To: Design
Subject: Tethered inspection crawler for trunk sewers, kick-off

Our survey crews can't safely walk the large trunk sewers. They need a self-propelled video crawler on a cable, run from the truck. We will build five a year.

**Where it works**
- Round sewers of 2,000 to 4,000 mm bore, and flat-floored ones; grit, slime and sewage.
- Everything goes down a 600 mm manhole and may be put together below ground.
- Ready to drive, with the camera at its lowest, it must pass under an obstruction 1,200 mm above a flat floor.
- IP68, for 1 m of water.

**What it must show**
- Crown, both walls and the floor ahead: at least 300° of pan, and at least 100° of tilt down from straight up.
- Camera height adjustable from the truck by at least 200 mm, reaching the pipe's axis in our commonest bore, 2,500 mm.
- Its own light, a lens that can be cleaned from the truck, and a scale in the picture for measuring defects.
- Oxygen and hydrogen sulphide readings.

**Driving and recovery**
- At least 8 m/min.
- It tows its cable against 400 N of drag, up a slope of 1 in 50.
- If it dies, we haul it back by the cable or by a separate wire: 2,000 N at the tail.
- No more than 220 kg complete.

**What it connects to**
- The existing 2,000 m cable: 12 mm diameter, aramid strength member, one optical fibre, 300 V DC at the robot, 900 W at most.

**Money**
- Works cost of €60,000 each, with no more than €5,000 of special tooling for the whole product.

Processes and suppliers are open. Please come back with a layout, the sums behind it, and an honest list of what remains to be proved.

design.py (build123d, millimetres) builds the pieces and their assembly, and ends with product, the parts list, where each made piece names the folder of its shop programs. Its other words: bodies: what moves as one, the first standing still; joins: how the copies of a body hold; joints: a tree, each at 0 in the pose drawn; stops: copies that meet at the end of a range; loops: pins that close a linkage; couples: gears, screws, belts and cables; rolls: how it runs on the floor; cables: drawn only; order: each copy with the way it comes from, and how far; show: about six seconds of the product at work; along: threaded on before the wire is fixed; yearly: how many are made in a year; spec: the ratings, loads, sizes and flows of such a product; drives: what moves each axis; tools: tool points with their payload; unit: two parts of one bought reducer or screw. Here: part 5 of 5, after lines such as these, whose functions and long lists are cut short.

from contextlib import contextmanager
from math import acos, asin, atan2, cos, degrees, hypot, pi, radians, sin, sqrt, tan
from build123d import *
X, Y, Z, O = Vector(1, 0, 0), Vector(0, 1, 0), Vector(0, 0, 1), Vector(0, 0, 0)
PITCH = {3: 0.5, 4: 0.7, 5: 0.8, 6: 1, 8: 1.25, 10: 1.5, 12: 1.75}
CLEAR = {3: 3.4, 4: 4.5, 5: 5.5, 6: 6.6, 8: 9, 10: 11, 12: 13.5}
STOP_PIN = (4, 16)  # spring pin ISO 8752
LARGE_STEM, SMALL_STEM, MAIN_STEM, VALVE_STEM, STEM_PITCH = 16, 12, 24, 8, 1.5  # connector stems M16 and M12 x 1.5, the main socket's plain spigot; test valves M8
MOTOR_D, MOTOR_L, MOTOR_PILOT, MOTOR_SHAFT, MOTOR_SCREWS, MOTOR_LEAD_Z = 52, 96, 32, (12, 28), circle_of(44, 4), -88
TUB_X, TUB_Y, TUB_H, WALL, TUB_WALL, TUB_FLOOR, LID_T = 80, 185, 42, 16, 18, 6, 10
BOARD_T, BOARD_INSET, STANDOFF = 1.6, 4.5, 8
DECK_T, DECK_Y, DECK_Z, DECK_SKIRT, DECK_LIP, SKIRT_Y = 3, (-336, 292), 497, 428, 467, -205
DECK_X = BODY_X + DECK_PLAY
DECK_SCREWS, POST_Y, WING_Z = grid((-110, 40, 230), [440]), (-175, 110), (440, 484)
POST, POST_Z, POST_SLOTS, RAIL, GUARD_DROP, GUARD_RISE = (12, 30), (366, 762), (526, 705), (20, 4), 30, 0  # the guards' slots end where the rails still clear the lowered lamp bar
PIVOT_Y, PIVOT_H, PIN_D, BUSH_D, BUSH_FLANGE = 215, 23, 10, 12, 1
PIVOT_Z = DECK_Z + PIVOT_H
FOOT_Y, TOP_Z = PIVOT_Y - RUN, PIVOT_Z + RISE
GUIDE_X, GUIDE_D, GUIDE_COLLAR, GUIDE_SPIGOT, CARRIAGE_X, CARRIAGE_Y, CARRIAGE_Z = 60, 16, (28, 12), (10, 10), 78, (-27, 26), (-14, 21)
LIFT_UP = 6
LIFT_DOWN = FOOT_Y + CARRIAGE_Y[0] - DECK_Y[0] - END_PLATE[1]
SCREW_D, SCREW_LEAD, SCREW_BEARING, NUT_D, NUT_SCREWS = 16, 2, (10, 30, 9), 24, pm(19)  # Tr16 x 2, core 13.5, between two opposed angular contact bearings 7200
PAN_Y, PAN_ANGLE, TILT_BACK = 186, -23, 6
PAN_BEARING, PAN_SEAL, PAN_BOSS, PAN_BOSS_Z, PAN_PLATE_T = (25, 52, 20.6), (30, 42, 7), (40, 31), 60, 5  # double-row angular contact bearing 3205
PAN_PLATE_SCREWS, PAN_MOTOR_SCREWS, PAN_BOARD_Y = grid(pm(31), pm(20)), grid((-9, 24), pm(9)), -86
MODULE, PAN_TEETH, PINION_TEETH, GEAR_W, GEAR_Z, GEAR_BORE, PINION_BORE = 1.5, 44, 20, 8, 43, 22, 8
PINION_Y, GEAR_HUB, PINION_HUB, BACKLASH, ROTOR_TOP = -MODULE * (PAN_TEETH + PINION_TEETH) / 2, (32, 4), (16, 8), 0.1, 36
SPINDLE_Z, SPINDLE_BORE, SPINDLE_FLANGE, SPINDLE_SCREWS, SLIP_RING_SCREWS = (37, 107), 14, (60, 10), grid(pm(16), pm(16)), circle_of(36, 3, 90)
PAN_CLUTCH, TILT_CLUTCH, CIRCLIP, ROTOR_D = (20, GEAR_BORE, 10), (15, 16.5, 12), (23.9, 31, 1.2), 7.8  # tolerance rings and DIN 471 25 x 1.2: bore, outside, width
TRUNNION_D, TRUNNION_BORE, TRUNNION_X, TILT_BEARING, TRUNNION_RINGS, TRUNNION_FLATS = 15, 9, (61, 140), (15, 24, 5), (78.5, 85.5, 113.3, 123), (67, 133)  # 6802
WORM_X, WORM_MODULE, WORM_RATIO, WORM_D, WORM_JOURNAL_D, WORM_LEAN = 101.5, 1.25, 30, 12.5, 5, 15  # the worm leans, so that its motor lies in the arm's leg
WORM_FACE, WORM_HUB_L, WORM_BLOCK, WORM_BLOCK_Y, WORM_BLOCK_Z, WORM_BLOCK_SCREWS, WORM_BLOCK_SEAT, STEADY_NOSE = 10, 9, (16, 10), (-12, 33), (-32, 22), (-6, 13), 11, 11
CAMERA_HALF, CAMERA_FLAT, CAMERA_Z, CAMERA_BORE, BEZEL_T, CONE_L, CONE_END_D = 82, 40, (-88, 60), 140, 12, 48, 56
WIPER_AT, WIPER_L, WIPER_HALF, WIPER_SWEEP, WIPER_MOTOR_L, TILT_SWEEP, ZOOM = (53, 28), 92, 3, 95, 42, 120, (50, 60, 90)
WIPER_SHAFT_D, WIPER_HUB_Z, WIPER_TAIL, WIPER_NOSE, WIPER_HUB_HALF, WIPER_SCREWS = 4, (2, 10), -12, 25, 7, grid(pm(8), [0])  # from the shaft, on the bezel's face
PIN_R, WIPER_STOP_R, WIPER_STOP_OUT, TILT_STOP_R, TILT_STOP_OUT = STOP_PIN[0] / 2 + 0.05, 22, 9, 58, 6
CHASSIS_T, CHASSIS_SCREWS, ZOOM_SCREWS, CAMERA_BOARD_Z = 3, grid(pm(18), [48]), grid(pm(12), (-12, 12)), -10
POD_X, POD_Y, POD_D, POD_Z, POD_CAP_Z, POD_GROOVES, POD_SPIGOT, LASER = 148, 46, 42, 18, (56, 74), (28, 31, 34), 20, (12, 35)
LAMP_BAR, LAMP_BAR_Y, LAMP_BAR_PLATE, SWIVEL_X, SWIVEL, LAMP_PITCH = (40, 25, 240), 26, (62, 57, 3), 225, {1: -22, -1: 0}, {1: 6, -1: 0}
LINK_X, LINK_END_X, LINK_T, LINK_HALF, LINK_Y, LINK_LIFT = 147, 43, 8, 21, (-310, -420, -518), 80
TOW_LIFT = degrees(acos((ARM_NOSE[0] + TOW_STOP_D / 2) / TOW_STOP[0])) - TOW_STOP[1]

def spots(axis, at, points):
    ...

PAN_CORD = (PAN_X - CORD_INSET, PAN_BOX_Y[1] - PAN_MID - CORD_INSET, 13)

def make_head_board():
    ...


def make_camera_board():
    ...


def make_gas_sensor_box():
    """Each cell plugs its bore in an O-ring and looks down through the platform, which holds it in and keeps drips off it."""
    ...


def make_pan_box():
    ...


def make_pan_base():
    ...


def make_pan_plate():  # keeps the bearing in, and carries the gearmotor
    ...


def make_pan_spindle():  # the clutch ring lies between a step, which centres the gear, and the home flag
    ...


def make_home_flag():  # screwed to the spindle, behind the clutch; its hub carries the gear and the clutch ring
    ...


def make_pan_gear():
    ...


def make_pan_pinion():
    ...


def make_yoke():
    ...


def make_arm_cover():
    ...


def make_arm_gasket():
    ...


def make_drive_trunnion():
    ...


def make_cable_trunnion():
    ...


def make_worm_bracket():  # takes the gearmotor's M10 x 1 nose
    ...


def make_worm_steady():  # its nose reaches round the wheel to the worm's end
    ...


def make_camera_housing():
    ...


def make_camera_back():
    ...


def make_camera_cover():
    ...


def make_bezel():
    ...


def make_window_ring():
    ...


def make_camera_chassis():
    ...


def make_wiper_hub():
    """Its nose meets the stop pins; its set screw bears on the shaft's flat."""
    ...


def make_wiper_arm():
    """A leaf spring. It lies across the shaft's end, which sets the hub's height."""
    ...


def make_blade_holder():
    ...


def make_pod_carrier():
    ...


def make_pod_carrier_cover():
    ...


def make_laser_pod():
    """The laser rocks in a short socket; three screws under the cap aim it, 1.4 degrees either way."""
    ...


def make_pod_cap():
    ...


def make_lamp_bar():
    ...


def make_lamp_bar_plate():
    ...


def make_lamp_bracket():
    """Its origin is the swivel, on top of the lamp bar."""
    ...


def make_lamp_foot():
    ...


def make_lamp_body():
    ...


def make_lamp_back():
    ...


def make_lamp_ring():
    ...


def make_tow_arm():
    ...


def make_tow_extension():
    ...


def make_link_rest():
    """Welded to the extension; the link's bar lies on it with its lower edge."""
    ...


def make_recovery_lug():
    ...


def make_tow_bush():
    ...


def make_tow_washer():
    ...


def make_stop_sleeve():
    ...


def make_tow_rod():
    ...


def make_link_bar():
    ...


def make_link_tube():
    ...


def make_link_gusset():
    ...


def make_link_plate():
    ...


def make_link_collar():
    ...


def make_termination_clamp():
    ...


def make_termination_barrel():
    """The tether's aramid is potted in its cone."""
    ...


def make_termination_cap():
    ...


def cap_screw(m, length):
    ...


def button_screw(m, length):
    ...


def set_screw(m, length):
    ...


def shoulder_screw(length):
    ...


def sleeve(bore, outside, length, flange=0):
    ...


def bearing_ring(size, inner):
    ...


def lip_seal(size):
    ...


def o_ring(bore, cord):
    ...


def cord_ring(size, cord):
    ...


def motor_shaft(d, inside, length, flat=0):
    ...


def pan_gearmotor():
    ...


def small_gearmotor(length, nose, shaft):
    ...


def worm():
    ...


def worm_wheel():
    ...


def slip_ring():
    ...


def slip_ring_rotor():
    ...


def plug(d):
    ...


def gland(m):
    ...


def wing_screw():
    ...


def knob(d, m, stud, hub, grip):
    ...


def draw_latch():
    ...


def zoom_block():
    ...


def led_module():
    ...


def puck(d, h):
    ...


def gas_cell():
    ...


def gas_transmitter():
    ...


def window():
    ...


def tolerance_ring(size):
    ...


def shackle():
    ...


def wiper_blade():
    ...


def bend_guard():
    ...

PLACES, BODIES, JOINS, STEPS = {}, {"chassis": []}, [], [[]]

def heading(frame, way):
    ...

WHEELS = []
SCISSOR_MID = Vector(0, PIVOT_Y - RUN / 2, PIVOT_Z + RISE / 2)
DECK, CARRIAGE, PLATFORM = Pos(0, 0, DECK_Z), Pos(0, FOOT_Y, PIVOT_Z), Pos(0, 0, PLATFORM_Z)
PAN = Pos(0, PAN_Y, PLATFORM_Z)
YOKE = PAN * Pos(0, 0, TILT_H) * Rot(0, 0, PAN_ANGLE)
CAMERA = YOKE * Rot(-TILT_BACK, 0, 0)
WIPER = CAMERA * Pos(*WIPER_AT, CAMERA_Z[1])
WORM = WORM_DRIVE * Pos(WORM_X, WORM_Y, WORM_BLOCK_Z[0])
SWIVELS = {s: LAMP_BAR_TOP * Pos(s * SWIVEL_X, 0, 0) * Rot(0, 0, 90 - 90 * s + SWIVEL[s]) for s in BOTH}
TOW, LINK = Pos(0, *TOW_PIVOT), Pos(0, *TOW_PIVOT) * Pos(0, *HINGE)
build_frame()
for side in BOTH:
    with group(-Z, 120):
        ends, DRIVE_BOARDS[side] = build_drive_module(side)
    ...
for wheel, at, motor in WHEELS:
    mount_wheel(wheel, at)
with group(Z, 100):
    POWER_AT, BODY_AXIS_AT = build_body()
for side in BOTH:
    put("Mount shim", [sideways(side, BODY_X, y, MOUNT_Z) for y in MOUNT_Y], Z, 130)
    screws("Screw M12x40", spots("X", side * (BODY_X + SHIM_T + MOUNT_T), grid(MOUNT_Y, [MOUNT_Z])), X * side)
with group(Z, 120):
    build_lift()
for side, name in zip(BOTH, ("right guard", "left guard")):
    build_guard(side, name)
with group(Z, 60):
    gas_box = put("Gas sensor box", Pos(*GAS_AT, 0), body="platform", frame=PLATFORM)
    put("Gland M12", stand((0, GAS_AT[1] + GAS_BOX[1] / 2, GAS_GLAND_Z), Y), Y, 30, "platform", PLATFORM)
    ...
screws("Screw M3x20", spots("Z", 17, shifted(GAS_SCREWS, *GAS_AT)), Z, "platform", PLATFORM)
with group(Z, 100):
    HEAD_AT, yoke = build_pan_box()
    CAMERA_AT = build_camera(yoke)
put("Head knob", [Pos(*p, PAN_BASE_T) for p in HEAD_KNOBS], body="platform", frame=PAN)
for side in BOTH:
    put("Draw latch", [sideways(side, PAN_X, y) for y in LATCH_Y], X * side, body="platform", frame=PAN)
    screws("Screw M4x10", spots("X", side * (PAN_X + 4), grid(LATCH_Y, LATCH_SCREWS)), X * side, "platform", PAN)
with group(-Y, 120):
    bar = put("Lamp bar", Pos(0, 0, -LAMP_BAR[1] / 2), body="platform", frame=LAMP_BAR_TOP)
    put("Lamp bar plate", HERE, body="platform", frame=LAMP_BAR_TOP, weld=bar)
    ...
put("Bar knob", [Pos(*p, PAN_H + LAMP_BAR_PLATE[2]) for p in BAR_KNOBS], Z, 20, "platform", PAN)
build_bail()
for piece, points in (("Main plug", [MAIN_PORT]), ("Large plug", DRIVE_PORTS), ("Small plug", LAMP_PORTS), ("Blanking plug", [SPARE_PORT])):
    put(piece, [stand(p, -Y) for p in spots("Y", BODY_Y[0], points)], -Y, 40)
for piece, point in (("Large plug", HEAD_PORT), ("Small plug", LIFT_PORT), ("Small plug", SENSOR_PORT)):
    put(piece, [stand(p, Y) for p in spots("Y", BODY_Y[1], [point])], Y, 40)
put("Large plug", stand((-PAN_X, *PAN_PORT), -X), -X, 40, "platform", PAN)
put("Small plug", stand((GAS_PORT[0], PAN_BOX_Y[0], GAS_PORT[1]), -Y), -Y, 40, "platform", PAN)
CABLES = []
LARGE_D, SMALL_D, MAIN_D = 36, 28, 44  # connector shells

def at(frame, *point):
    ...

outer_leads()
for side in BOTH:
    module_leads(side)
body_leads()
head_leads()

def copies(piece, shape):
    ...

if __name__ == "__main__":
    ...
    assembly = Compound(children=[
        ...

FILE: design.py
        *copies("Button screw M4x12", button_screw(4, 12)),  # Button screw M4x12
        *copies("Washer M6", sleeve(6.4, 12, 1.6)),  # Washer M6
        *copies("Wing screw", wing_screw()),  # Wing screw
        *copies("Gas sensor box", make_gas_sensor_box()),  # Gas sensor box
        *copies("Gas transmitter", gas_transmitter()),  # Gas transmitter
        *copies("Oxygen cell", gas_cell()),  # Oxygen cell
        *copies("Hydrogen sulphide cell", gas_cell()),  # Hydrogen sulphide cell
        *copies("O-ring 20x2", o_ring(20, 2)),  # O-ring 20x2
        *copies("Screw M3x20", cap_screw(3, 20)),  # Screw M3x20
        *copies("Pan box", make_pan_box()),  # Pan box
        *copies("Lip seal 30x42x7", lip_seal(PAN_SEAL)),  # Lip seal 30x42x7
        *copies("Pan spindle", make_pan_spindle()),  # Pan spindle
        *copies("Bearing 3205 inner", bearing_ring(PAN_BEARING, True)),  # Bearing 3205 inner
        *copies("Bearing 3205 outer", bearing_ring(PAN_BEARING, False)),  # Bearing 3205 outer
        *copies("Circlip", sleeve(*CIRCLIP)),  # Circlip
        *copies("Pan plate", make_pan_plate()),  # Pan plate
        *copies("Pan gearmotor shaft", motor_shaft(PINION_BORE - 0.02, 14.8, PAN_BOSS_Z - GEAR_Z + PINION_HUB[1], GEAR_W + PINION_HUB[1])),  # Pan gearmotor shaft
        *copies("Pan gearmotor", pan_gearmotor()),  # Pan gearmotor
        *copies("Pan pinion", make_pan_pinion()),  # Pan pinion
        *copies("Set screw M4x5", set_screw(4, 5)),  # Set screw M4x5
        *copies("Screw M4x10", cap_screw(4, 10)),  # Screw M4x10
        *copies("Pan gear", make_pan_gear()),  # Pan gear
        *copies("Pan clutch ring", tolerance_ring(PAN_CLUTCH)),  # Pan clutch ring
        *copies("Home flag", make_home_flag()),  # Home flag
        *copies("Set screw M3x6", set_screw(3, 6)),  # Set screw M3x6
        *copies("Pan box seal", cord_ring(PAN_CORD, 3)),  # Pan box seal
        *copies("Pan base", make_pan_base()),  # Pan base
        *copies("Stop pin", sleeve(2.4, 2 * PIN_R, STOP_PIN[1])),  # Stop pin
        *copies("Slip ring rotor", slip_ring_rotor()),  # Slip ring rotor
        *copies("Slip ring", slip_ring()),  # Slip ring
        *copies("Rotor sleeve", sleeve(ROTOR_D - 0.2, SPINDLE_BORE + 0.2, 8)),  # Rotor sleeve
        *copies("Head board", make_head_board()),  # Head board
        *copies("O-ring 22x2", o_ring(22, 2)),  # O-ring 22x2
        *copies("Yoke", make_yoke()),  # Yoke
        *copies("Bearing 6802 inner", bearing_ring(TILT_BEARING, True)),  # Bearing 6802 inner
        *copies("Bearing 6802 outer", bearing_ring(TILT_BEARING, False)),  # Bearing 6802 outer
        *copies("Camera housing", make_camera_housing()),  # Camera housing
        *copies("O-ring 145x2", o_ring(145, 2)),  # O-ring 145x2
        *copies("Camera back", make_camera_back()),  # Camera back
        *copies("Camera cover", make_camera_cover()),  # Camera cover
        *copies("Drive trunnion", make_drive_trunnion()),  # Drive trunnion
        *copies("Worm wheel", worm_wheel()),  # Worm wheel
        *copies("Tilt clutch ring", tolerance_ring(TILT_CLUTCH)),  # Tilt clutch ring
        *copies("Set screw M3x4", set_screw(3, 4)),  # Set screw M3x4
        *copies("O-ring 12.5x1.5", o_ring(12.5, 1.5)),  # O-ring 12.5x1.5
        *copies("Cable trunnion", make_cable_trunnion()),  # Cable trunnion
        *copies("Set screw M4x8", set_screw(4, 8)),  # Set screw M4x8
        *copies("Worm bracket", make_worm_bracket()),  # Worm bracket
        *copies("Tilt gearmotor shaft", motor_shaft(3.98, 5.8, 20, 9)),  # Tilt gearmotor shaft
        *copies("Tilt gearmotor", small_gearmotor(58, 10, 4)),  # Tilt gearmotor
        *copies("Thrust washer", sleeve(4.2, 14, 1)),  # Thrust washer
        *copies("Worm", worm()),  # Worm
        *copies("Worm steady", make_worm_steady()),  # Worm steady
        *copies("Screw M3x16", cap_screw(3, 16)),  # Screw M3x16
        *copies("Arm gasket", make_arm_gasket()),  # Arm gasket
        *copies("Arm cover", make_arm_cover()),  # Arm cover
        *copies("Button screw M3x12", button_screw(3, 12)),  # Button screw M3x12
        *copies("Pod carrier", make_pod_carrier()),  # Pod carrier
        *copies("Laser pod", make_laser_pod()),  # Laser pod
        *copies("Laser module", puck(LASER[0] - 0.05, LASER[1])),  # Laser module
        *copies("O-ring 27.5x1.5", o_ring(27.5, 1.5)),  # O-ring 27.5x1.5
        *copies("Pod cap", make_pod_cap()),  # Pod cap
        *copies("Pod window", puck(21.9, 3)),  # Pod window
        *copies("O-ring 17.5x1.5", o_ring(17.5, 1.5)),  # O-ring 17.5x1.5
        *copies("Set screw M3x8", set_screw(3, 8)),  # Set screw M3x8
        *copies("Set screw M4x16", set_screw(4, 16)),  # Set screw M4x16
        *copies("Pod carrier cover", make_pod_carrier_cover()),  # Pod carrier cover
        *copies("O-ring 21.5x1.5", o_ring(21.5, 1.5)),  # O-ring 21.5x1.5
        *copies("Button screw M3x8", button_screw(3, 8)),  # Button screw M3x8
        *copies("Bezel", make_bezel()),  # Bezel
        *copies("O-ring 58x2", o_ring(58, 2)),  # O-ring 58x2
        *copies("Window", window()),  # Window
        *copies("Window ring", make_window_ring()),  # Window ring
        *copies("O-ring 10x1.5", o_ring(10, 1.5)),  # O-ring 10x1.5
        *copies("Wiper gearmotor", small_gearmotor(WIPER_MOTOR_L, BEZEL_T, WIPER_SHAFT_D)),  # Wiper gearmotor
        *copies("Wiper gearmotor shaft", motor_shaft(WIPER_SHAFT_D - 0.02, 5.8, BEZEL_T + WIPER_HUB_Z[1], 8)),  # Wiper gearmotor shaft
        *copies("Wiper hub", make_wiper_hub()),  # Wiper hub
        *copies("Wiper arm", make_wiper_arm()),  # Wiper arm
        *copies("Blade holder", make_blade_holder()),  # Blade holder
        *copies("Button screw M3x4", button_screw(3, 4)),  # Button screw M3x4
        *copies("Wiper blade", wiper_blade()),  # Wiper blade
        *copies("Camera chassis", make_camera_chassis()),  # Camera chassis
        *copies("Zoom block", zoom_block()),  # Zoom block
        *copies("Camera board", make_camera_board()),  # Camera board
        *copies("Head knob", knob(63, 8, 20, 30, 16)),  # Head knob
        *copies("Draw latch", draw_latch()),  # Draw latch
        *copies("Lamp bar", make_lamp_bar()),  # Lamp bar
        *copies("Lamp bar plate", make_lamp_bar_plate()),  # Lamp bar plate
        *copies("Crush sleeve", sleeve(CLEAR[8], 14, LAMP_BAR[1] - 4)),  # Crush sleeve
        *copies("Lamp bracket", make_lamp_bracket()),  # Lamp bracket
        *copies("Swivel knob", knob(32, 8, 35, 5, 12)),  # Swivel knob
        *copies("Lamp body", make_lamp_body()),  # Lamp body
        *copies("Lamp foot", make_lamp_foot()),  # Lamp foot
        *copies("LED module", led_module()),  # LED module
        *copies("O-ring 53x1.5", o_ring(53, 1.5)),  # O-ring 53x1.5
        *copies("Lamp glass", puck(56, 4)),  # Lamp glass
        *copies("Lamp ring", make_lamp_ring()),  # Lamp ring
        *copies("Screw M3x10", cap_screw(3, 10)),  # Screw M3x10
        *copies("Lamp back", make_lamp_back()),  # Lamp back
        *copies("O-ring 47x2", o_ring(47, 2)),  # O-ring 47x2
        *copies("Small plug", plug(SMALL_D)),  # Small plug
        *copies("Lamp knob", knob(26, 6, 12, 3, 8)),  # Lamp knob
        *copies("Bar knob", knob(30, 6, 14, 9, 13)),  # Bar knob
        *copies("Tow arm", make_tow_arm()),  # Tow arm
        *copies("Tow extension", make_tow_extension()),  # Tow extension
        *copies("Link rest", make_link_rest()),  # Link rest
        *copies("Screw M8x10", cap_screw(8, 10)),  # Screw M8x10
        *copies("Tow bush", make_tow_bush()),  # Tow bush
        *copies("Tow washer", make_tow_washer()),  # Tow washer
        *copies("Stop sleeve", make_stop_sleeve()),  # Stop sleeve
        *copies("Screw M12x40", cap_screw(12, 40)),  # Screw M12x40
        *copies("Tow rod", make_tow_rod()),  # Tow rod
        *copies("Link tube", make_link_tube()),  # Link tube
        *copies("Link collar", make_link_collar()),  # Link collar
        *copies("Link bar", make_link_bar()),  # Link bar
        *copies("Link gusset", make_link_gusset()),  # Link gusset
        *copies("Link plate", make_link_plate()),  # Link plate
        *copies("Recovery lug", make_recovery_lug()),  # Recovery lug
        *copies("Set screw M6x12", set_screw(6, 12)),  # Set screw M6x12
        *copies("Plain bush", sleeve(PIN_D + 0.04, BUSH_D + 0.04, LINK_T)),  # Plain bush
        *copies("Termination barrel", make_termination_barrel()),  # Termination barrel
        *copies("Termination clamp", make_termination_clamp()),  # Termination clamp
        *copies("Bend guard", bend_guard()),  # Bend guard
        *copies("Termination cap", make_termination_cap()),  # Termination cap
        *copies("O-ring 37x2", o_ring(37, 2)),  # O-ring 37x2
        *copies("Gland M16", gland(16)),  # Gland M16
        *copies("Shackle", shackle()),  # Shackle
        *copies("Shoulder screw 10x20", shoulder_screw(20)),  # Shoulder screw 10x20
        *copies("Main plug", plug(MAIN_D)),  # Main plug
        *copies("Blanking plug", plug(SMALL_D)),  # Blanking plug
    ])


def thread(male, d, pitch, a, b):
    return {"male": male, "d": d, "pitch": pitch, "from": list(a), "to": list(b)}


def stud(d, length, pitch=None, start=0):
    return thread(True, d, pitch or PITCH[d], (0, 0, start), (0, 0, start - length))


def tappings(m, points, way, depth):
    return [thread(False, m, PITCH[m], p, p - way * depth) for p in points]


def bought(name, finish, grams=None, threads=None, material=None):
    return {key: value for key, value in {"bought": name, "finish": finish, "grams": grams, "threads": threads, "material": material}.items() if value}


def socket_threads(stem, d):
    return [stud(stem, WALL + 2, 1.5), stud(d - 12, 0.5 * d, 1.5, 0.8 * d)]


def plug_threads(d):
    return [thread(False, d - 12, 1.5, (0, 0, 0.3 * d + 1), (0, 0, 0.8 * d + 1))]


STEEL, ALUMINIUM, BLACK = "stainless steel", "aluminium", "black plastic"
MADE = {
    **dict.fromkeys(["Beam", "Tie", "Flat tie", "Frame handle", "Beam cap", "Lifting lug", "Bracket pad", "Rear mount", "Front mount", "Guard stay", "Bumper plate", "Bumper cheek",
                     "Axle guard", "Deck", "Guide rod", "Outer bar", "Outer cross plate", "Doubler", "Inner bar", "Inner cross plate", "Scissor rod", "Platform", "Runway", "Track",
                     "Stiffener", "Latch keeper", "Guard rail", "Pan spindle", "Pan plate", "Pan pinion", "Drive trunnion", "Cable trunnion", "Lamp bar", "Lamp bar plate", "Lamp bracket",
                     "Tow arm", "Tow extension", "Tow washer", "Stop sleeve", "Tow rod", "Link tube", "Link collar", "Link bar", "Link gusset", "Link plate", "Termination barrel",
                     "Termination clamp", "Termination cap", "Bracket shim", "Mount shim", "Window ring", "Link rest", "Recovery lug"], ("stainless steel 304", STEEL)),
    **dict.fromkeys(["Driver box", "Axle housing", "Bearing carrier", "Seal carrier", "Axle housing lid", "Driver box lid", "Drive bracket", "Bumper block", "Hub", "Body", "Body lid",
                     "Lift motor box", "Lift motor cover", "Carriage", "End plate", "Deck pivot", "Platform pivot", "Guard post", "Pan box", "Pan base", "Yoke", "Camera housing",
                     "Camera back", "Camera cover", "Worm bracket", "Arm cover", "Pod carrier", "Laser pod", "Pod cap", "Pod carrier cover", "Bezel", "Wiper hub", "Lamp body", "Lamp foot", "Lamp ring",
                     "Lamp back"], ("aluminium 6061-T6", ALUMINIUM)),
    **dict.fromkeys(["Axle"], ("stainless steel 420", STEEL)),
    **dict.fromkeys(["Drive board", "Power board", "Axis board", "Head board", "Camera board"], ("FR4", "green plastic")),
    **dict.fromkeys(["Tyre"], ("rubber NR", "black rubber")),
    **dict.fromkeys(["Tray", "Camera chassis"], ("aluminium 5052-H32", ALUMINIUM)),
    **dict.fromkeys(["Top roller", "Foot roller"], ("acetal (POM)", BLACK)),
    **dict.fromkeys(["Gas sensor box"], ("PVC", BLACK)),
    **dict.fromkeys(["Pan gear"], ("brass C360", "brass")),
    **dict.fromkeys(["Worm steady", "Tow bush"], ("phosphor bronze", "bronze")),
    **dict.fromkeys(["Arm gasket"], ("rubber NBR", "black rubber")),
    **dict.fromkeys(["Wiper arm"], ("stainless spring steel 301", STEEL)),
    **dict.fromkeys(["Home flag", "Blade holder"], ("aluminium 6061-T6", ALUMINIUM)),
    **dict.fromkeys(["Shoulder washer"], ("stainless steel 304", STEEL)),
}
STANDARD = {"Screw": "ISO4762", "Button screw": "ISO7380", "Set screw": "ISO4026", "Washer": "ISO7089", "O-ring": "ORING", "Gland": "GLAND"}
WHEEL_MOTOR = "three-stage planetary gear motor 52 mm 190:1, flat brushless 24 V 50 W with Hall sensors and built-in driver"
LIFT_GEARMOTOR = "planetary gear motor 32 mm 66:1, 24 V 40 W with encoder"
PAN_GEARMOTOR = "worm gear motor 24 V 4 W, 9 rpm, 1.8 N m, with encoder"
TILT_GEARMOTOR = "planetary gear motor 16 mm 64:1, 24 V 5 W with encoder"
WIPER_GEARMOTOR = "planetary gear motor 16 mm 256:1, 24 V 2 W with encoder, sealed shaft with a flat"
LEAD_SCREW, WORM_SET, SLIP_RING = "lead screw set Tr16x2 with bronze nut, ends machined", "worm reducer set, module 1.25, 30:1, centres 25", "capsule slip ring, 12 ways 2 A with video"
BOUGHT = {
    **{f"Bearing {n} {ring}": bought(f"BEARING {n}", STEEL) for n in (6004, 6802) for ring in ("inner", "outer")},
    **{f"Bearing {n} {ring}": bought(name, STEEL, material="stainless steel 420") for ring in ("inner", "outer")
       for n, name in ((7200, "angular contact ball bearing 7200 B 2RS, 10 x 30 x 9"), (3205, "double-row angular contact ball bearing 3205 2RS, 25 x 52 x 20.6"))},
    **{f"Lip seal {size}": bought(f"shaft seal DIN 3760 AS {size}", "black rubber", material="rubber NBR") for size in ("20x35x7", "30x42x7", "10x22x7")},
    **{f"{name} seal": bought(f"O-ring of {cord} mm cord, spliced to length", "black rubber", material="rubber NBR")
       for name, cord in (("Axle housing", 3), ("Port", 3), ("Driver box", 3), ("Body", 3), ("Pan box", 3), ("Lift motor", 2))},
    **{f"Shoulder screw 10x{n}": bought(f"shoulder screw 10 x {n}, M8 x 8 with locking patch, A4", STEEL, threads=[stud(8, 8)], material="stainless steel 316") for n in (20, 25, 30)},
    **{name: bought(f"polymer plain bearing {size}", "grey plastic", material="acetal (POM)")
       for name, size in (("Flanged bush", "10 x 12 x 8, flanged"), ("Long flanged bush", "10 x 12 x 20, flanged"))},
    **{name: bought(f"wrapped bronze bush {size}, PTFE-lined", "bronze", material="phosphor bronze") for name, size in (("Plain bush", "10 x 12 x 8"), ("Guide bush", "16 x 18 x 40"))},
    "Thrust washer": bought("bronze thrust washer 4 x 14 x 1", "bronze", material="phosphor bronze"),
    "Bearing shim": bought("shim rings DIN 988 22 x 30, as a pack of 1", STEEL, material="stainless steel 304"),
    "Crush sleeve": bought("spacer sleeve 9 x 14 x 21", STEEL, material="stainless steel 304"),
    "Spring pin": bought("spring pin ISO 8752 4 x 6", STEEL, material="stainless steel 301"),
    "Stop pin": bought("spring pin ISO 8752 4 x 16", STEEL, material="stainless steel 301"),
    "Circlip": bought("circlip DIN 471 25 x 1.2", STEEL, material="stainless steel 301"),
    "Pan clutch ring": bought("tolerance ring 20 x 22 x 10, as a slip clutch of 8 N m", STEEL, 3, material="stainless steel 301"),
    "Tilt clutch ring": bought("tolerance ring 15 x 16.5 x 12, as a slip clutch of 6 N m", STEEL, 2, material="stainless steel 301"),
    "Rotor sleeve": bought("silicone tube 7.5 x 14, 8 long", "grey rubber", material="silicone"),
    "Shackle": bought("D shackle 8 mm with screw pin, A4, working load 7.5 kN", STEEL, material="stainless steel 316"),
    "Junction": bought("moulded cable junction IP68, three sensor leads into one", BLACK, 25),
    "Earth lug": bought("toothed ring terminal M5 for 2.5 mm2", "zinc steel", 2),
    "Weld nut M6": bought("weld nut DIN 929 M6", STEEL, threads=tappings(6, [O], -Z, 5), material="stainless steel 304"),
    "Key": bought("parallel key DIN 6885 A 6x6x20", STEEL, material="stainless steel 316"),
    "Set collar": bought("set collar DIN 705 A 16", STEEL, threads=tappings(6, [Vector(0, -GUIDE_COLLAR[0] / 2, GUIDE_COLLAR[1] / 2)], -Y, 6), material="stainless steel 304"),
    "Hub washer": bought("thick washer DIN 6340 for M8", STEEL, material="stainless steel 316"),
    "Weld nut M8": bought("weld nut DIN 929 M8", STEEL, threads=tappings(8, [O], -Z, 6.5), material="stainless steel 304"),
    "Wheel gearmotor": bought(WHEEL_MOTOR, "dark grey paint", 950, tappings(4, spots("Z", -TUB_WALL, MOTOR_SCREWS), Z, 9)),
    "Wheel gearmotor shaft": bought(WHEEL_MOTOR, STEEL, 60),
    "Lift gearmotor": bought(LIFT_GEARMOTOR, "dark grey paint", 480),
    "Lift gearmotor shaft": bought(LIFT_GEARMOTOR, STEEL, 6),
    "Pan gearmotor": bought(PAN_GEARMOTOR, "zinc steel", 160, tappings(3, spots("Z", 0, PAN_MOTOR_SCREWS), -Z, 7)),
    "Pan gearmotor shaft": bought(PAN_GEARMOTOR, STEEL, 8),
    "Tilt gearmotor": bought(TILT_GEARMOTOR, "dark grey paint", 65, [stud(10, 10, 1, 10)]),
    "Tilt gearmotor shaft": bought(TILT_GEARMOTOR, STEEL, 2.5),
    "Wiper gearmotor": bought(WIPER_GEARMOTOR, "dark grey paint", 40, [stud(10, BEZEL_T, 1, BEZEL_T)]),
    "Wiper gearmotor shaft": bought(WIPER_GEARMOTOR, STEEL, 2.5),
    "Lead screw": bought(LEAD_SCREW, STEEL, material="stainless steel 316"),
    "Lead nut": bought(LEAD_SCREW, "bronze", material="phosphor bronze"),
    "Worm": bought(WORM_SET, STEEL, 30, tappings(3, [Vector(0, 6, WORM_HUB_L / 2)], Y, 4)),
    "Worm wheel": bought(WORM_SET, "bronze", 80),
    "Slip ring": bought(SLIP_RING, BLACK, 22),
    "Slip ring rotor": bought(SLIP_RING, BLACK, 6, material="acetal (POM)"),
    "Main socket": bought("square-flange socket IP68 with its face seal, 300 V 5 A with fibre contact and earth", STEEL, 280, socket_threads(MAIN_STEM, MAIN_D)[1:]),
    "Main plug": bought("cable plug IP68, 300 V 5 A with fibre contact and earth", STEEL, 380, plug_threads(MAIN_D)),
    "Large socket": bought("bulkhead socket IP68, 8 poles 20 A", BLACK, 60, socket_threads(LARGE_STEM, LARGE_D)),
    "Large plug": bought("cable plug IP68, 8 poles 20 A, with locking sleeve, moulded onto its lead", BLACK, 80, plug_threads(LARGE_D)),
    "Small socket": bought("bulkhead socket IP68, 6 poles 5 A", BLACK, 30, socket_threads(SMALL_STEM, SMALL_D)),
    "Small plug": bought("cable plug IP68, 6 poles 5 A, with locking sleeve, moulded onto its lead", BLACK, 40, plug_threads(SMALL_D)),
    "Blanking plug": bought("blanking plug IP68, with locking sleeve", BLACK, 35, plug_threads(SMALL_D)),
    "Grommet": bought("push-in grommet for a 10 mm hole", "black rubber", material="rubber EPDM"),
    "Test valve": bought("pressure test valve M8 with cap", STEEL, 15, [stud(8, 10)]),
    "Eye bolt": bought("eye bolt M6, A4", STEEL, threads=[stud(6, 9)], material="stainless steel 316"),
    "Pad eye": bought("pad eye 5 mm on a two-hole plate, A4", STEEL, material="stainless steel 316"),
    "Wing screw": bought("wing screw DIN 316 M6x25, A4", STEEL, threads=[stud(6, 25)], material="stainless steel 316"),
    "Head knob": bought("star knob 63 with stud M8x20", BLACK, 60, [stud(8, 20)]),
    "Bar knob": bought("star knob 30 with stud M6x14", BLACK, 14, [stud(6, 14)]),
    "Swivel knob": bought("star knob 32 with stud M8x35", BLACK, 28, [stud(8, 35)]),
    "Lamp knob": bought("knurled knob 26 with stud M6x12", "brass", 30, [stud(6, 12)]),
    "Spacer": bought("hexagon spacer M3x8, male and female", "brass", 1, [stud(3, 4.5), *tappings(3, [Z * STANDOFF], Z, 6)]),
    "Converter": bought("isolated DC-DC converter 300 V to 24 V 500 W, current sharing, baseplate cooled", BLACK, 420),
    "Fibre converter": bought("single-mode fibre media converter for video and RS-485, 24 V 4 W", "blue paint", 150),
    "Inclinometer": bought("two-axis inclinometer with pressure and leak sensor, 5 V", BLACK, 30),
    "Input filter": bought("DC line filter 300 V 5 A with fuse", "zinc steel", 140),
    "Limit switch": bought("inductive proximity sensor IP68, flat, flush, 4 mm on any metal, 24 V", "orange plastic", 8),
    "Signal lamp": bought("LED signal lamp M8, 24 V, IP68", "red plastic", 6, [stud(8, 8)]),
    "Draw latch": bought("draw latch, stainless", STEEL, 30),
    "Pull handle": bought("pull handle 10 x 224 with flanges", STEEL, material="stainless steel 304"),
    "Zoom block": bought("camera block, 30x zoom, 12 V 4 W", BLACK, 260, tappings(3, spots("Y", ZOOM[1] / 2, ZOOM_SCREWS), Y, 6)),
    "Window": bought("stepped sight glass 66 / 54 x 10, toughened", "clear", material="glass"),
    "Pod window": bought("glass disc 22 x 3", "clear", material="glass"),
    "Lamp glass": bought("toughened glass disc 56 x 4", "clear", material="glass"),
    "Laser module": bought("laser diode module 12 x 35, 635 nm 1 mW, 5 V", "brass", 12),
    "LED module": bought("LED module with reflector and current regulator, 24 V 15 W", "chrome", 25),
    "Wiper blade": bought("wiper rubber profile, 64 long", "black rubber", material="rubber EPDM"),
    "Gas transmitter": bought("potted transmitter with sockets for a 4-series gas sensor, 5 V", "green plastic", 3),
    "Oxygen cell": bought("oxygen sensor, 4-series, plug-in, with PTFE membrane", BLACK, 16),
    "Hydrogen sulphide cell": bought("hydrogen sulphide sensor, 4-series, plug-in, with PTFE membrane", BLACK, 5),
    "Bend guard": bought("cable bend guard for 12 mm cable", "black rubber", material="rubber CR"),
}


def piece(name):
    if name in MADE:
        return {"folder": name.lower().replace(" ", "_"), "material": MADE[name][0], "finish": MADE[name][1]}
    kind, _, size = name.rpartition(" ")
    return BOUGHT.get(name) or bought(f"{STANDARD[kind]} {size}", "black rubber" if kind == "O-ring" else STEEL)


def hinge(name, on, moves, frame, axis, span=None, **more):
    return {"name": name, "type": "hinge", "on": on, "moves": moves, "at": list(frame.position), "axis": heading(frame, axis), **({"range": span} if span else {}), **more}


def slide(name, moves, where, axis, span, **more):
    return {"name": name, "type": "slide", "on": "chassis", "moves": moves, "at": list(where), "axis": list(axis), "range": span, **more}


product = {
    "name": "Tethered eight-wheel sewer inspection crawler",
    "yearly": 5,
    "pieces": {name: piece(name) for name in PLACES},
    "bodies": BODIES,
    "joins": JOINS,  # screws are A4-70 and set with thread locker; the set screws of pod carriers and pod caps and the worm's grease plug with thread sealant

    "joints": [
        *[hinge(wheel, "chassis", wheel, Pos(frame.position), -X) for wheel, frame, _ in WHEELS],
        slide("right guard", "right guard", (DECK_X + DECK_T, POST_Y[0], WING_Z[0]), Z, [-GUARD_DROP, GUARD_RISE], holds_by=["Guard post-1", "Deck-1"]),
        slide("left guard", "left guard", (-DECK_X - DECK_T, POST_Y[0], WING_Z[0]), Z, [-GUARD_DROP, GUARD_RISE], holds_by=["Guard post-3", "Deck-1"]),
        slide("lift", "carriage", CARRIAGE.position, Y, [-LIFT_DOWN, LIFT_UP]),
        hinge("lift screw", "chassis", "lift screw", CARRIAGE, Y),
        hinge("inner frame", "chassis", "inner frame", Pos(0, PIVOT_Y, PIVOT_Z), X),
        hinge("outer frame", "inner frame", "outer frame", Pos(SCISSOR_MID), X),
        hinge("platform", "outer frame", "platform", Pos(0, PIVOT_Y, TOP_Z), X),
        hinge("pan", "platform", "yoke", PAN * Pos(0, 0, PAN_BOSS_Z + PAN_BEARING[2] / 2), Z, [-170 - PAN_ANGLE, 170 - PAN_ANGLE]),
        hinge("pan pinion", "platform", "pan pinion", PAN * Pos(0, PINION_Y, PAN_BOSS_Z), Z),
        hinge("tilt", "yoke", "camera", YOKE, X, [TILT_BACK - TILT_SWEEP, TILT_BACK]),
        hinge("tilt worm", "yoke", "tilt worm", WORM, Z),
        hinge("wiper", "camera", "wiper", WIPER, -Z, [0, WIPER_SWEEP]),
        hinge("right lamp", "platform", "right lamp", SWIVELS[1], Z, [-24 - SWIVEL[1], 24 - SWIVEL[1]], holds_by=["Lamp bracket-1", "Lamp bar-1"]),
        hinge("left lamp", "platform", "left lamp", SWIVELS[-1], Z, [-24, 24], holds_by=["Lamp bracket-2", "Lamp bar-1"]),
        hinge("tow bail", "chassis", "tow arms", TOW, -X, [0, TOW_LIFT], holds_by="load"),
        hinge("tow link", "tow arms", "tow link", LINK, -X, [0, LINK_LIFT], holds_by="load"),  # its weight and the tether's pull both lay it on its rests
    ],
    "loops": [
        {"between": ["outer frame", "carriage"], "at": list(CARRIAGE.position), "axis": [1, 0, 0]},
        {"between": ["platform", "inner frame"], "type": "slot", "at": [0, FOOT_Y, TOP_Z], "axis": [1, 0, 0], "along": [0, 1, 0]},
    ],
    "stops": [
        {"joint": "lift", "at": -LIFT_DOWN, "between": ["Carriage-1", "End plate-1"]},
        {"joint": "lift", "at": LIFT_UP, "between": ["Carriage-1", "Set collar-1"]},
        {"joint": "tilt", "at": TILT_BACK - TILT_SWEEP, "between": ["Stop pin-3", "Yoke-1"]},
        {"joint": "tilt", "at": TILT_BACK, "between": ["Stop pin-4", "Yoke-1"]},
        {"joint": "wiper", "at": 0, "between": ["Wiper hub-1", "Stop pin-5"]},
        {"joint": "wiper", "at": WIPER_SWEEP, "between": ["Wiper hub-1", "Stop pin-6"]},
        {"joint": "tow bail", "at": 0, "between": ["Tow arm-1", "Rear mount-1"]},
        {"joint": "tow bail", "at": TOW_LIFT, "between": ["Tow arm-1", "Stop sleeve-1"]},
        {"joint": "tow link", "at": 0, "between": ["Link bar-1", "Link rest-1"]},
        {"joint": "tow link", "at": LINK_LIFT, "between": ["Link bar-1", "Screw M8x10-2"]},
        *[{"joint": joint, "at": travel, "between": [post, f"Wing screw-{first + k}"]} for joint, post, first in (("right guard", "Guard post-1", 1), ("left guard", "Guard post-3", 5))
          for k, travel in enumerate((GUARD_RISE, -GUARD_DROP))],
    ],
    "couples": [
        {"follows": "lift screw", "drive": "lift", "ratio": -360 / SCREW_LEAD, "between": ["Lead screw-1", "Lead nut-1"], "unit": True},
        {"follows": "pan pinion", "drive": "pan", "ratio": -PAN_TEETH / PINION_TEETH, "between": ["Pan pinion-1", "Pan gear-1"]},
        {"follows": "tilt worm", "drive": "tilt", "ratio": WORM_RATIO, "between": ["Worm-1", "Worm wheel-1"], "unit": True},
    ],
    "drives": [
        *[{"joint": wheel, "by": motor, "rated": 16.5, "peak": 24.8, "speed": 109} for wheel, _, motor in WHEELS],
        {"joint": "lift", "by": ["Lift gearmotor-1", "Lift gearmotor shaft-1"], "rated": 1900, "peak": 3200, "speed": 2.5},
        {"joint": "pan", "by": ["Pan gearmotor-1", "Pan gearmotor shaft-1"], "rated": 3.7, "peak": 6, "speed": 24},
        {"joint": "tilt", "by": ["Tilt gearmotor-1", "Tilt gearmotor shaft-1"], "rated": 3, "peak": 5, "speed": 24},
        {"joint": "wiper", "by": ["Wiper gearmotor-1", "Wiper gearmotor shaft-1"], "rated": 0.25, "peak": 0.4, "speed": 180},
    ],
    "tools": [{"on": "Window-1", "at": list(at(CAMERA, 0, 0, CAMERA_Z[1] + BEZEL_T)), "payload_kg": 0}],
    "rolls": {"along": [0, 1, 0], "wheels": [[wheel, f"Tyre-{k + 1}"] for k, (wheel, _, _) in enumerate(WHEELS)]},
    # Earth: the tether's screen is potted to the termination and goes on through the main socket to a screw of its own in the body; green leads on toothed lugs bond the tray and the lid to it.
    # Tether: 3 A, held at 300 V DC at the robot by the truck's supply, and one fibre -> termination -> red lead -> main socket -> input filter -> two converters, 24 V 20 A each -> power board.
    # Stop: the button on the truck opens the 300 V; when the fibre link drops, the fibre converter releases the power board's relays, which cut both drive modules.
    # Power board -> 24 V 14 A and RS-485 to each drive board (13 mm leads) -> four wheel gearmotors, 2.2 A rated and 3.4 A peak, each with self-resetting fuse (4 A, 30 V), speed, direction and Hall pulse.
    # Power board -> 24 V 5 A to the axis board: bridges for lift gearmotor (2 A rated, 3.5 A limit) and both lamps (0.6 A, 1 A limit); four 5 V inputs for roll, pitch, pressure and leak;
    #   24 V fused at 0.2 A through the junction to both limit switches, each with its input, and to the signal lamp; 24 V fused at 0.2 A and RS-485 to the blanked accessory socket.
    # Power board -> 24 V 2 A and RS-485 by the head lead to the head board: bridges for pan and tilt gearmotors (0.3 A rated, 0.5 A limit) with their encoders;
    #   24 V fused at 0.2 A and an input for the pan's home switch; 5 V fused at 0.1 A and two inputs for the gas transmitters.
    # Slip ring, 12 ways: six to the tilt gearmotor; six to the camera board (24 V fused at 1 A, RS-485, video): 12 V zoom block, 5 V lasers, wiper gearmotor (0.15 A limit) with its encoder.
    # Video, on a screened pair of its own: zoom block -> camera board -> slip ring -> head board -> head lead -> power board -> fibre converter (24 V fused at 1 A) -> fibre.
    # Leads between boards run pin to pin, and two sockets of one board share a housing only where they have the same pin-out.
    # Homing, after each start or knock: lift on its switches, pan on the spindle's flag; tilt and wiper against their stop pins, where the current limit stalls them (the tilt below its clutch's torque).
    # Settings: the lift is locked while the wheels drive; RS-485 runs at 115 kbit/s, slow enough to need no terminators.
    "cables": CABLES,
    "order": STEPS[0],
    "show": [
        {"move": {"roll": 400, "tilt": -83, "pan": -PAN_ANGLE}, "seconds": 1.6},
        {"move": {"lift": -140, "wiper": WIPER_SWEEP, "tow link": 12}, "seconds": 1.4},
        {"light": True, "move": {"lift": 0, "wiper": 0, "tow link": 0, "pan": 110}, "seconds": 1.4},
        {"move": {"tilt": 0, "pan": -70, "roll": 0}, "seconds": 1.6},
    ],
    "spec": {"grams": 180000, "volts": 300, "watts": 900, "ip": 68,
             "loads": [{"on": "Termination barrel-1", "newtons": 2000, "way": [0, -1, 0]}]},
}
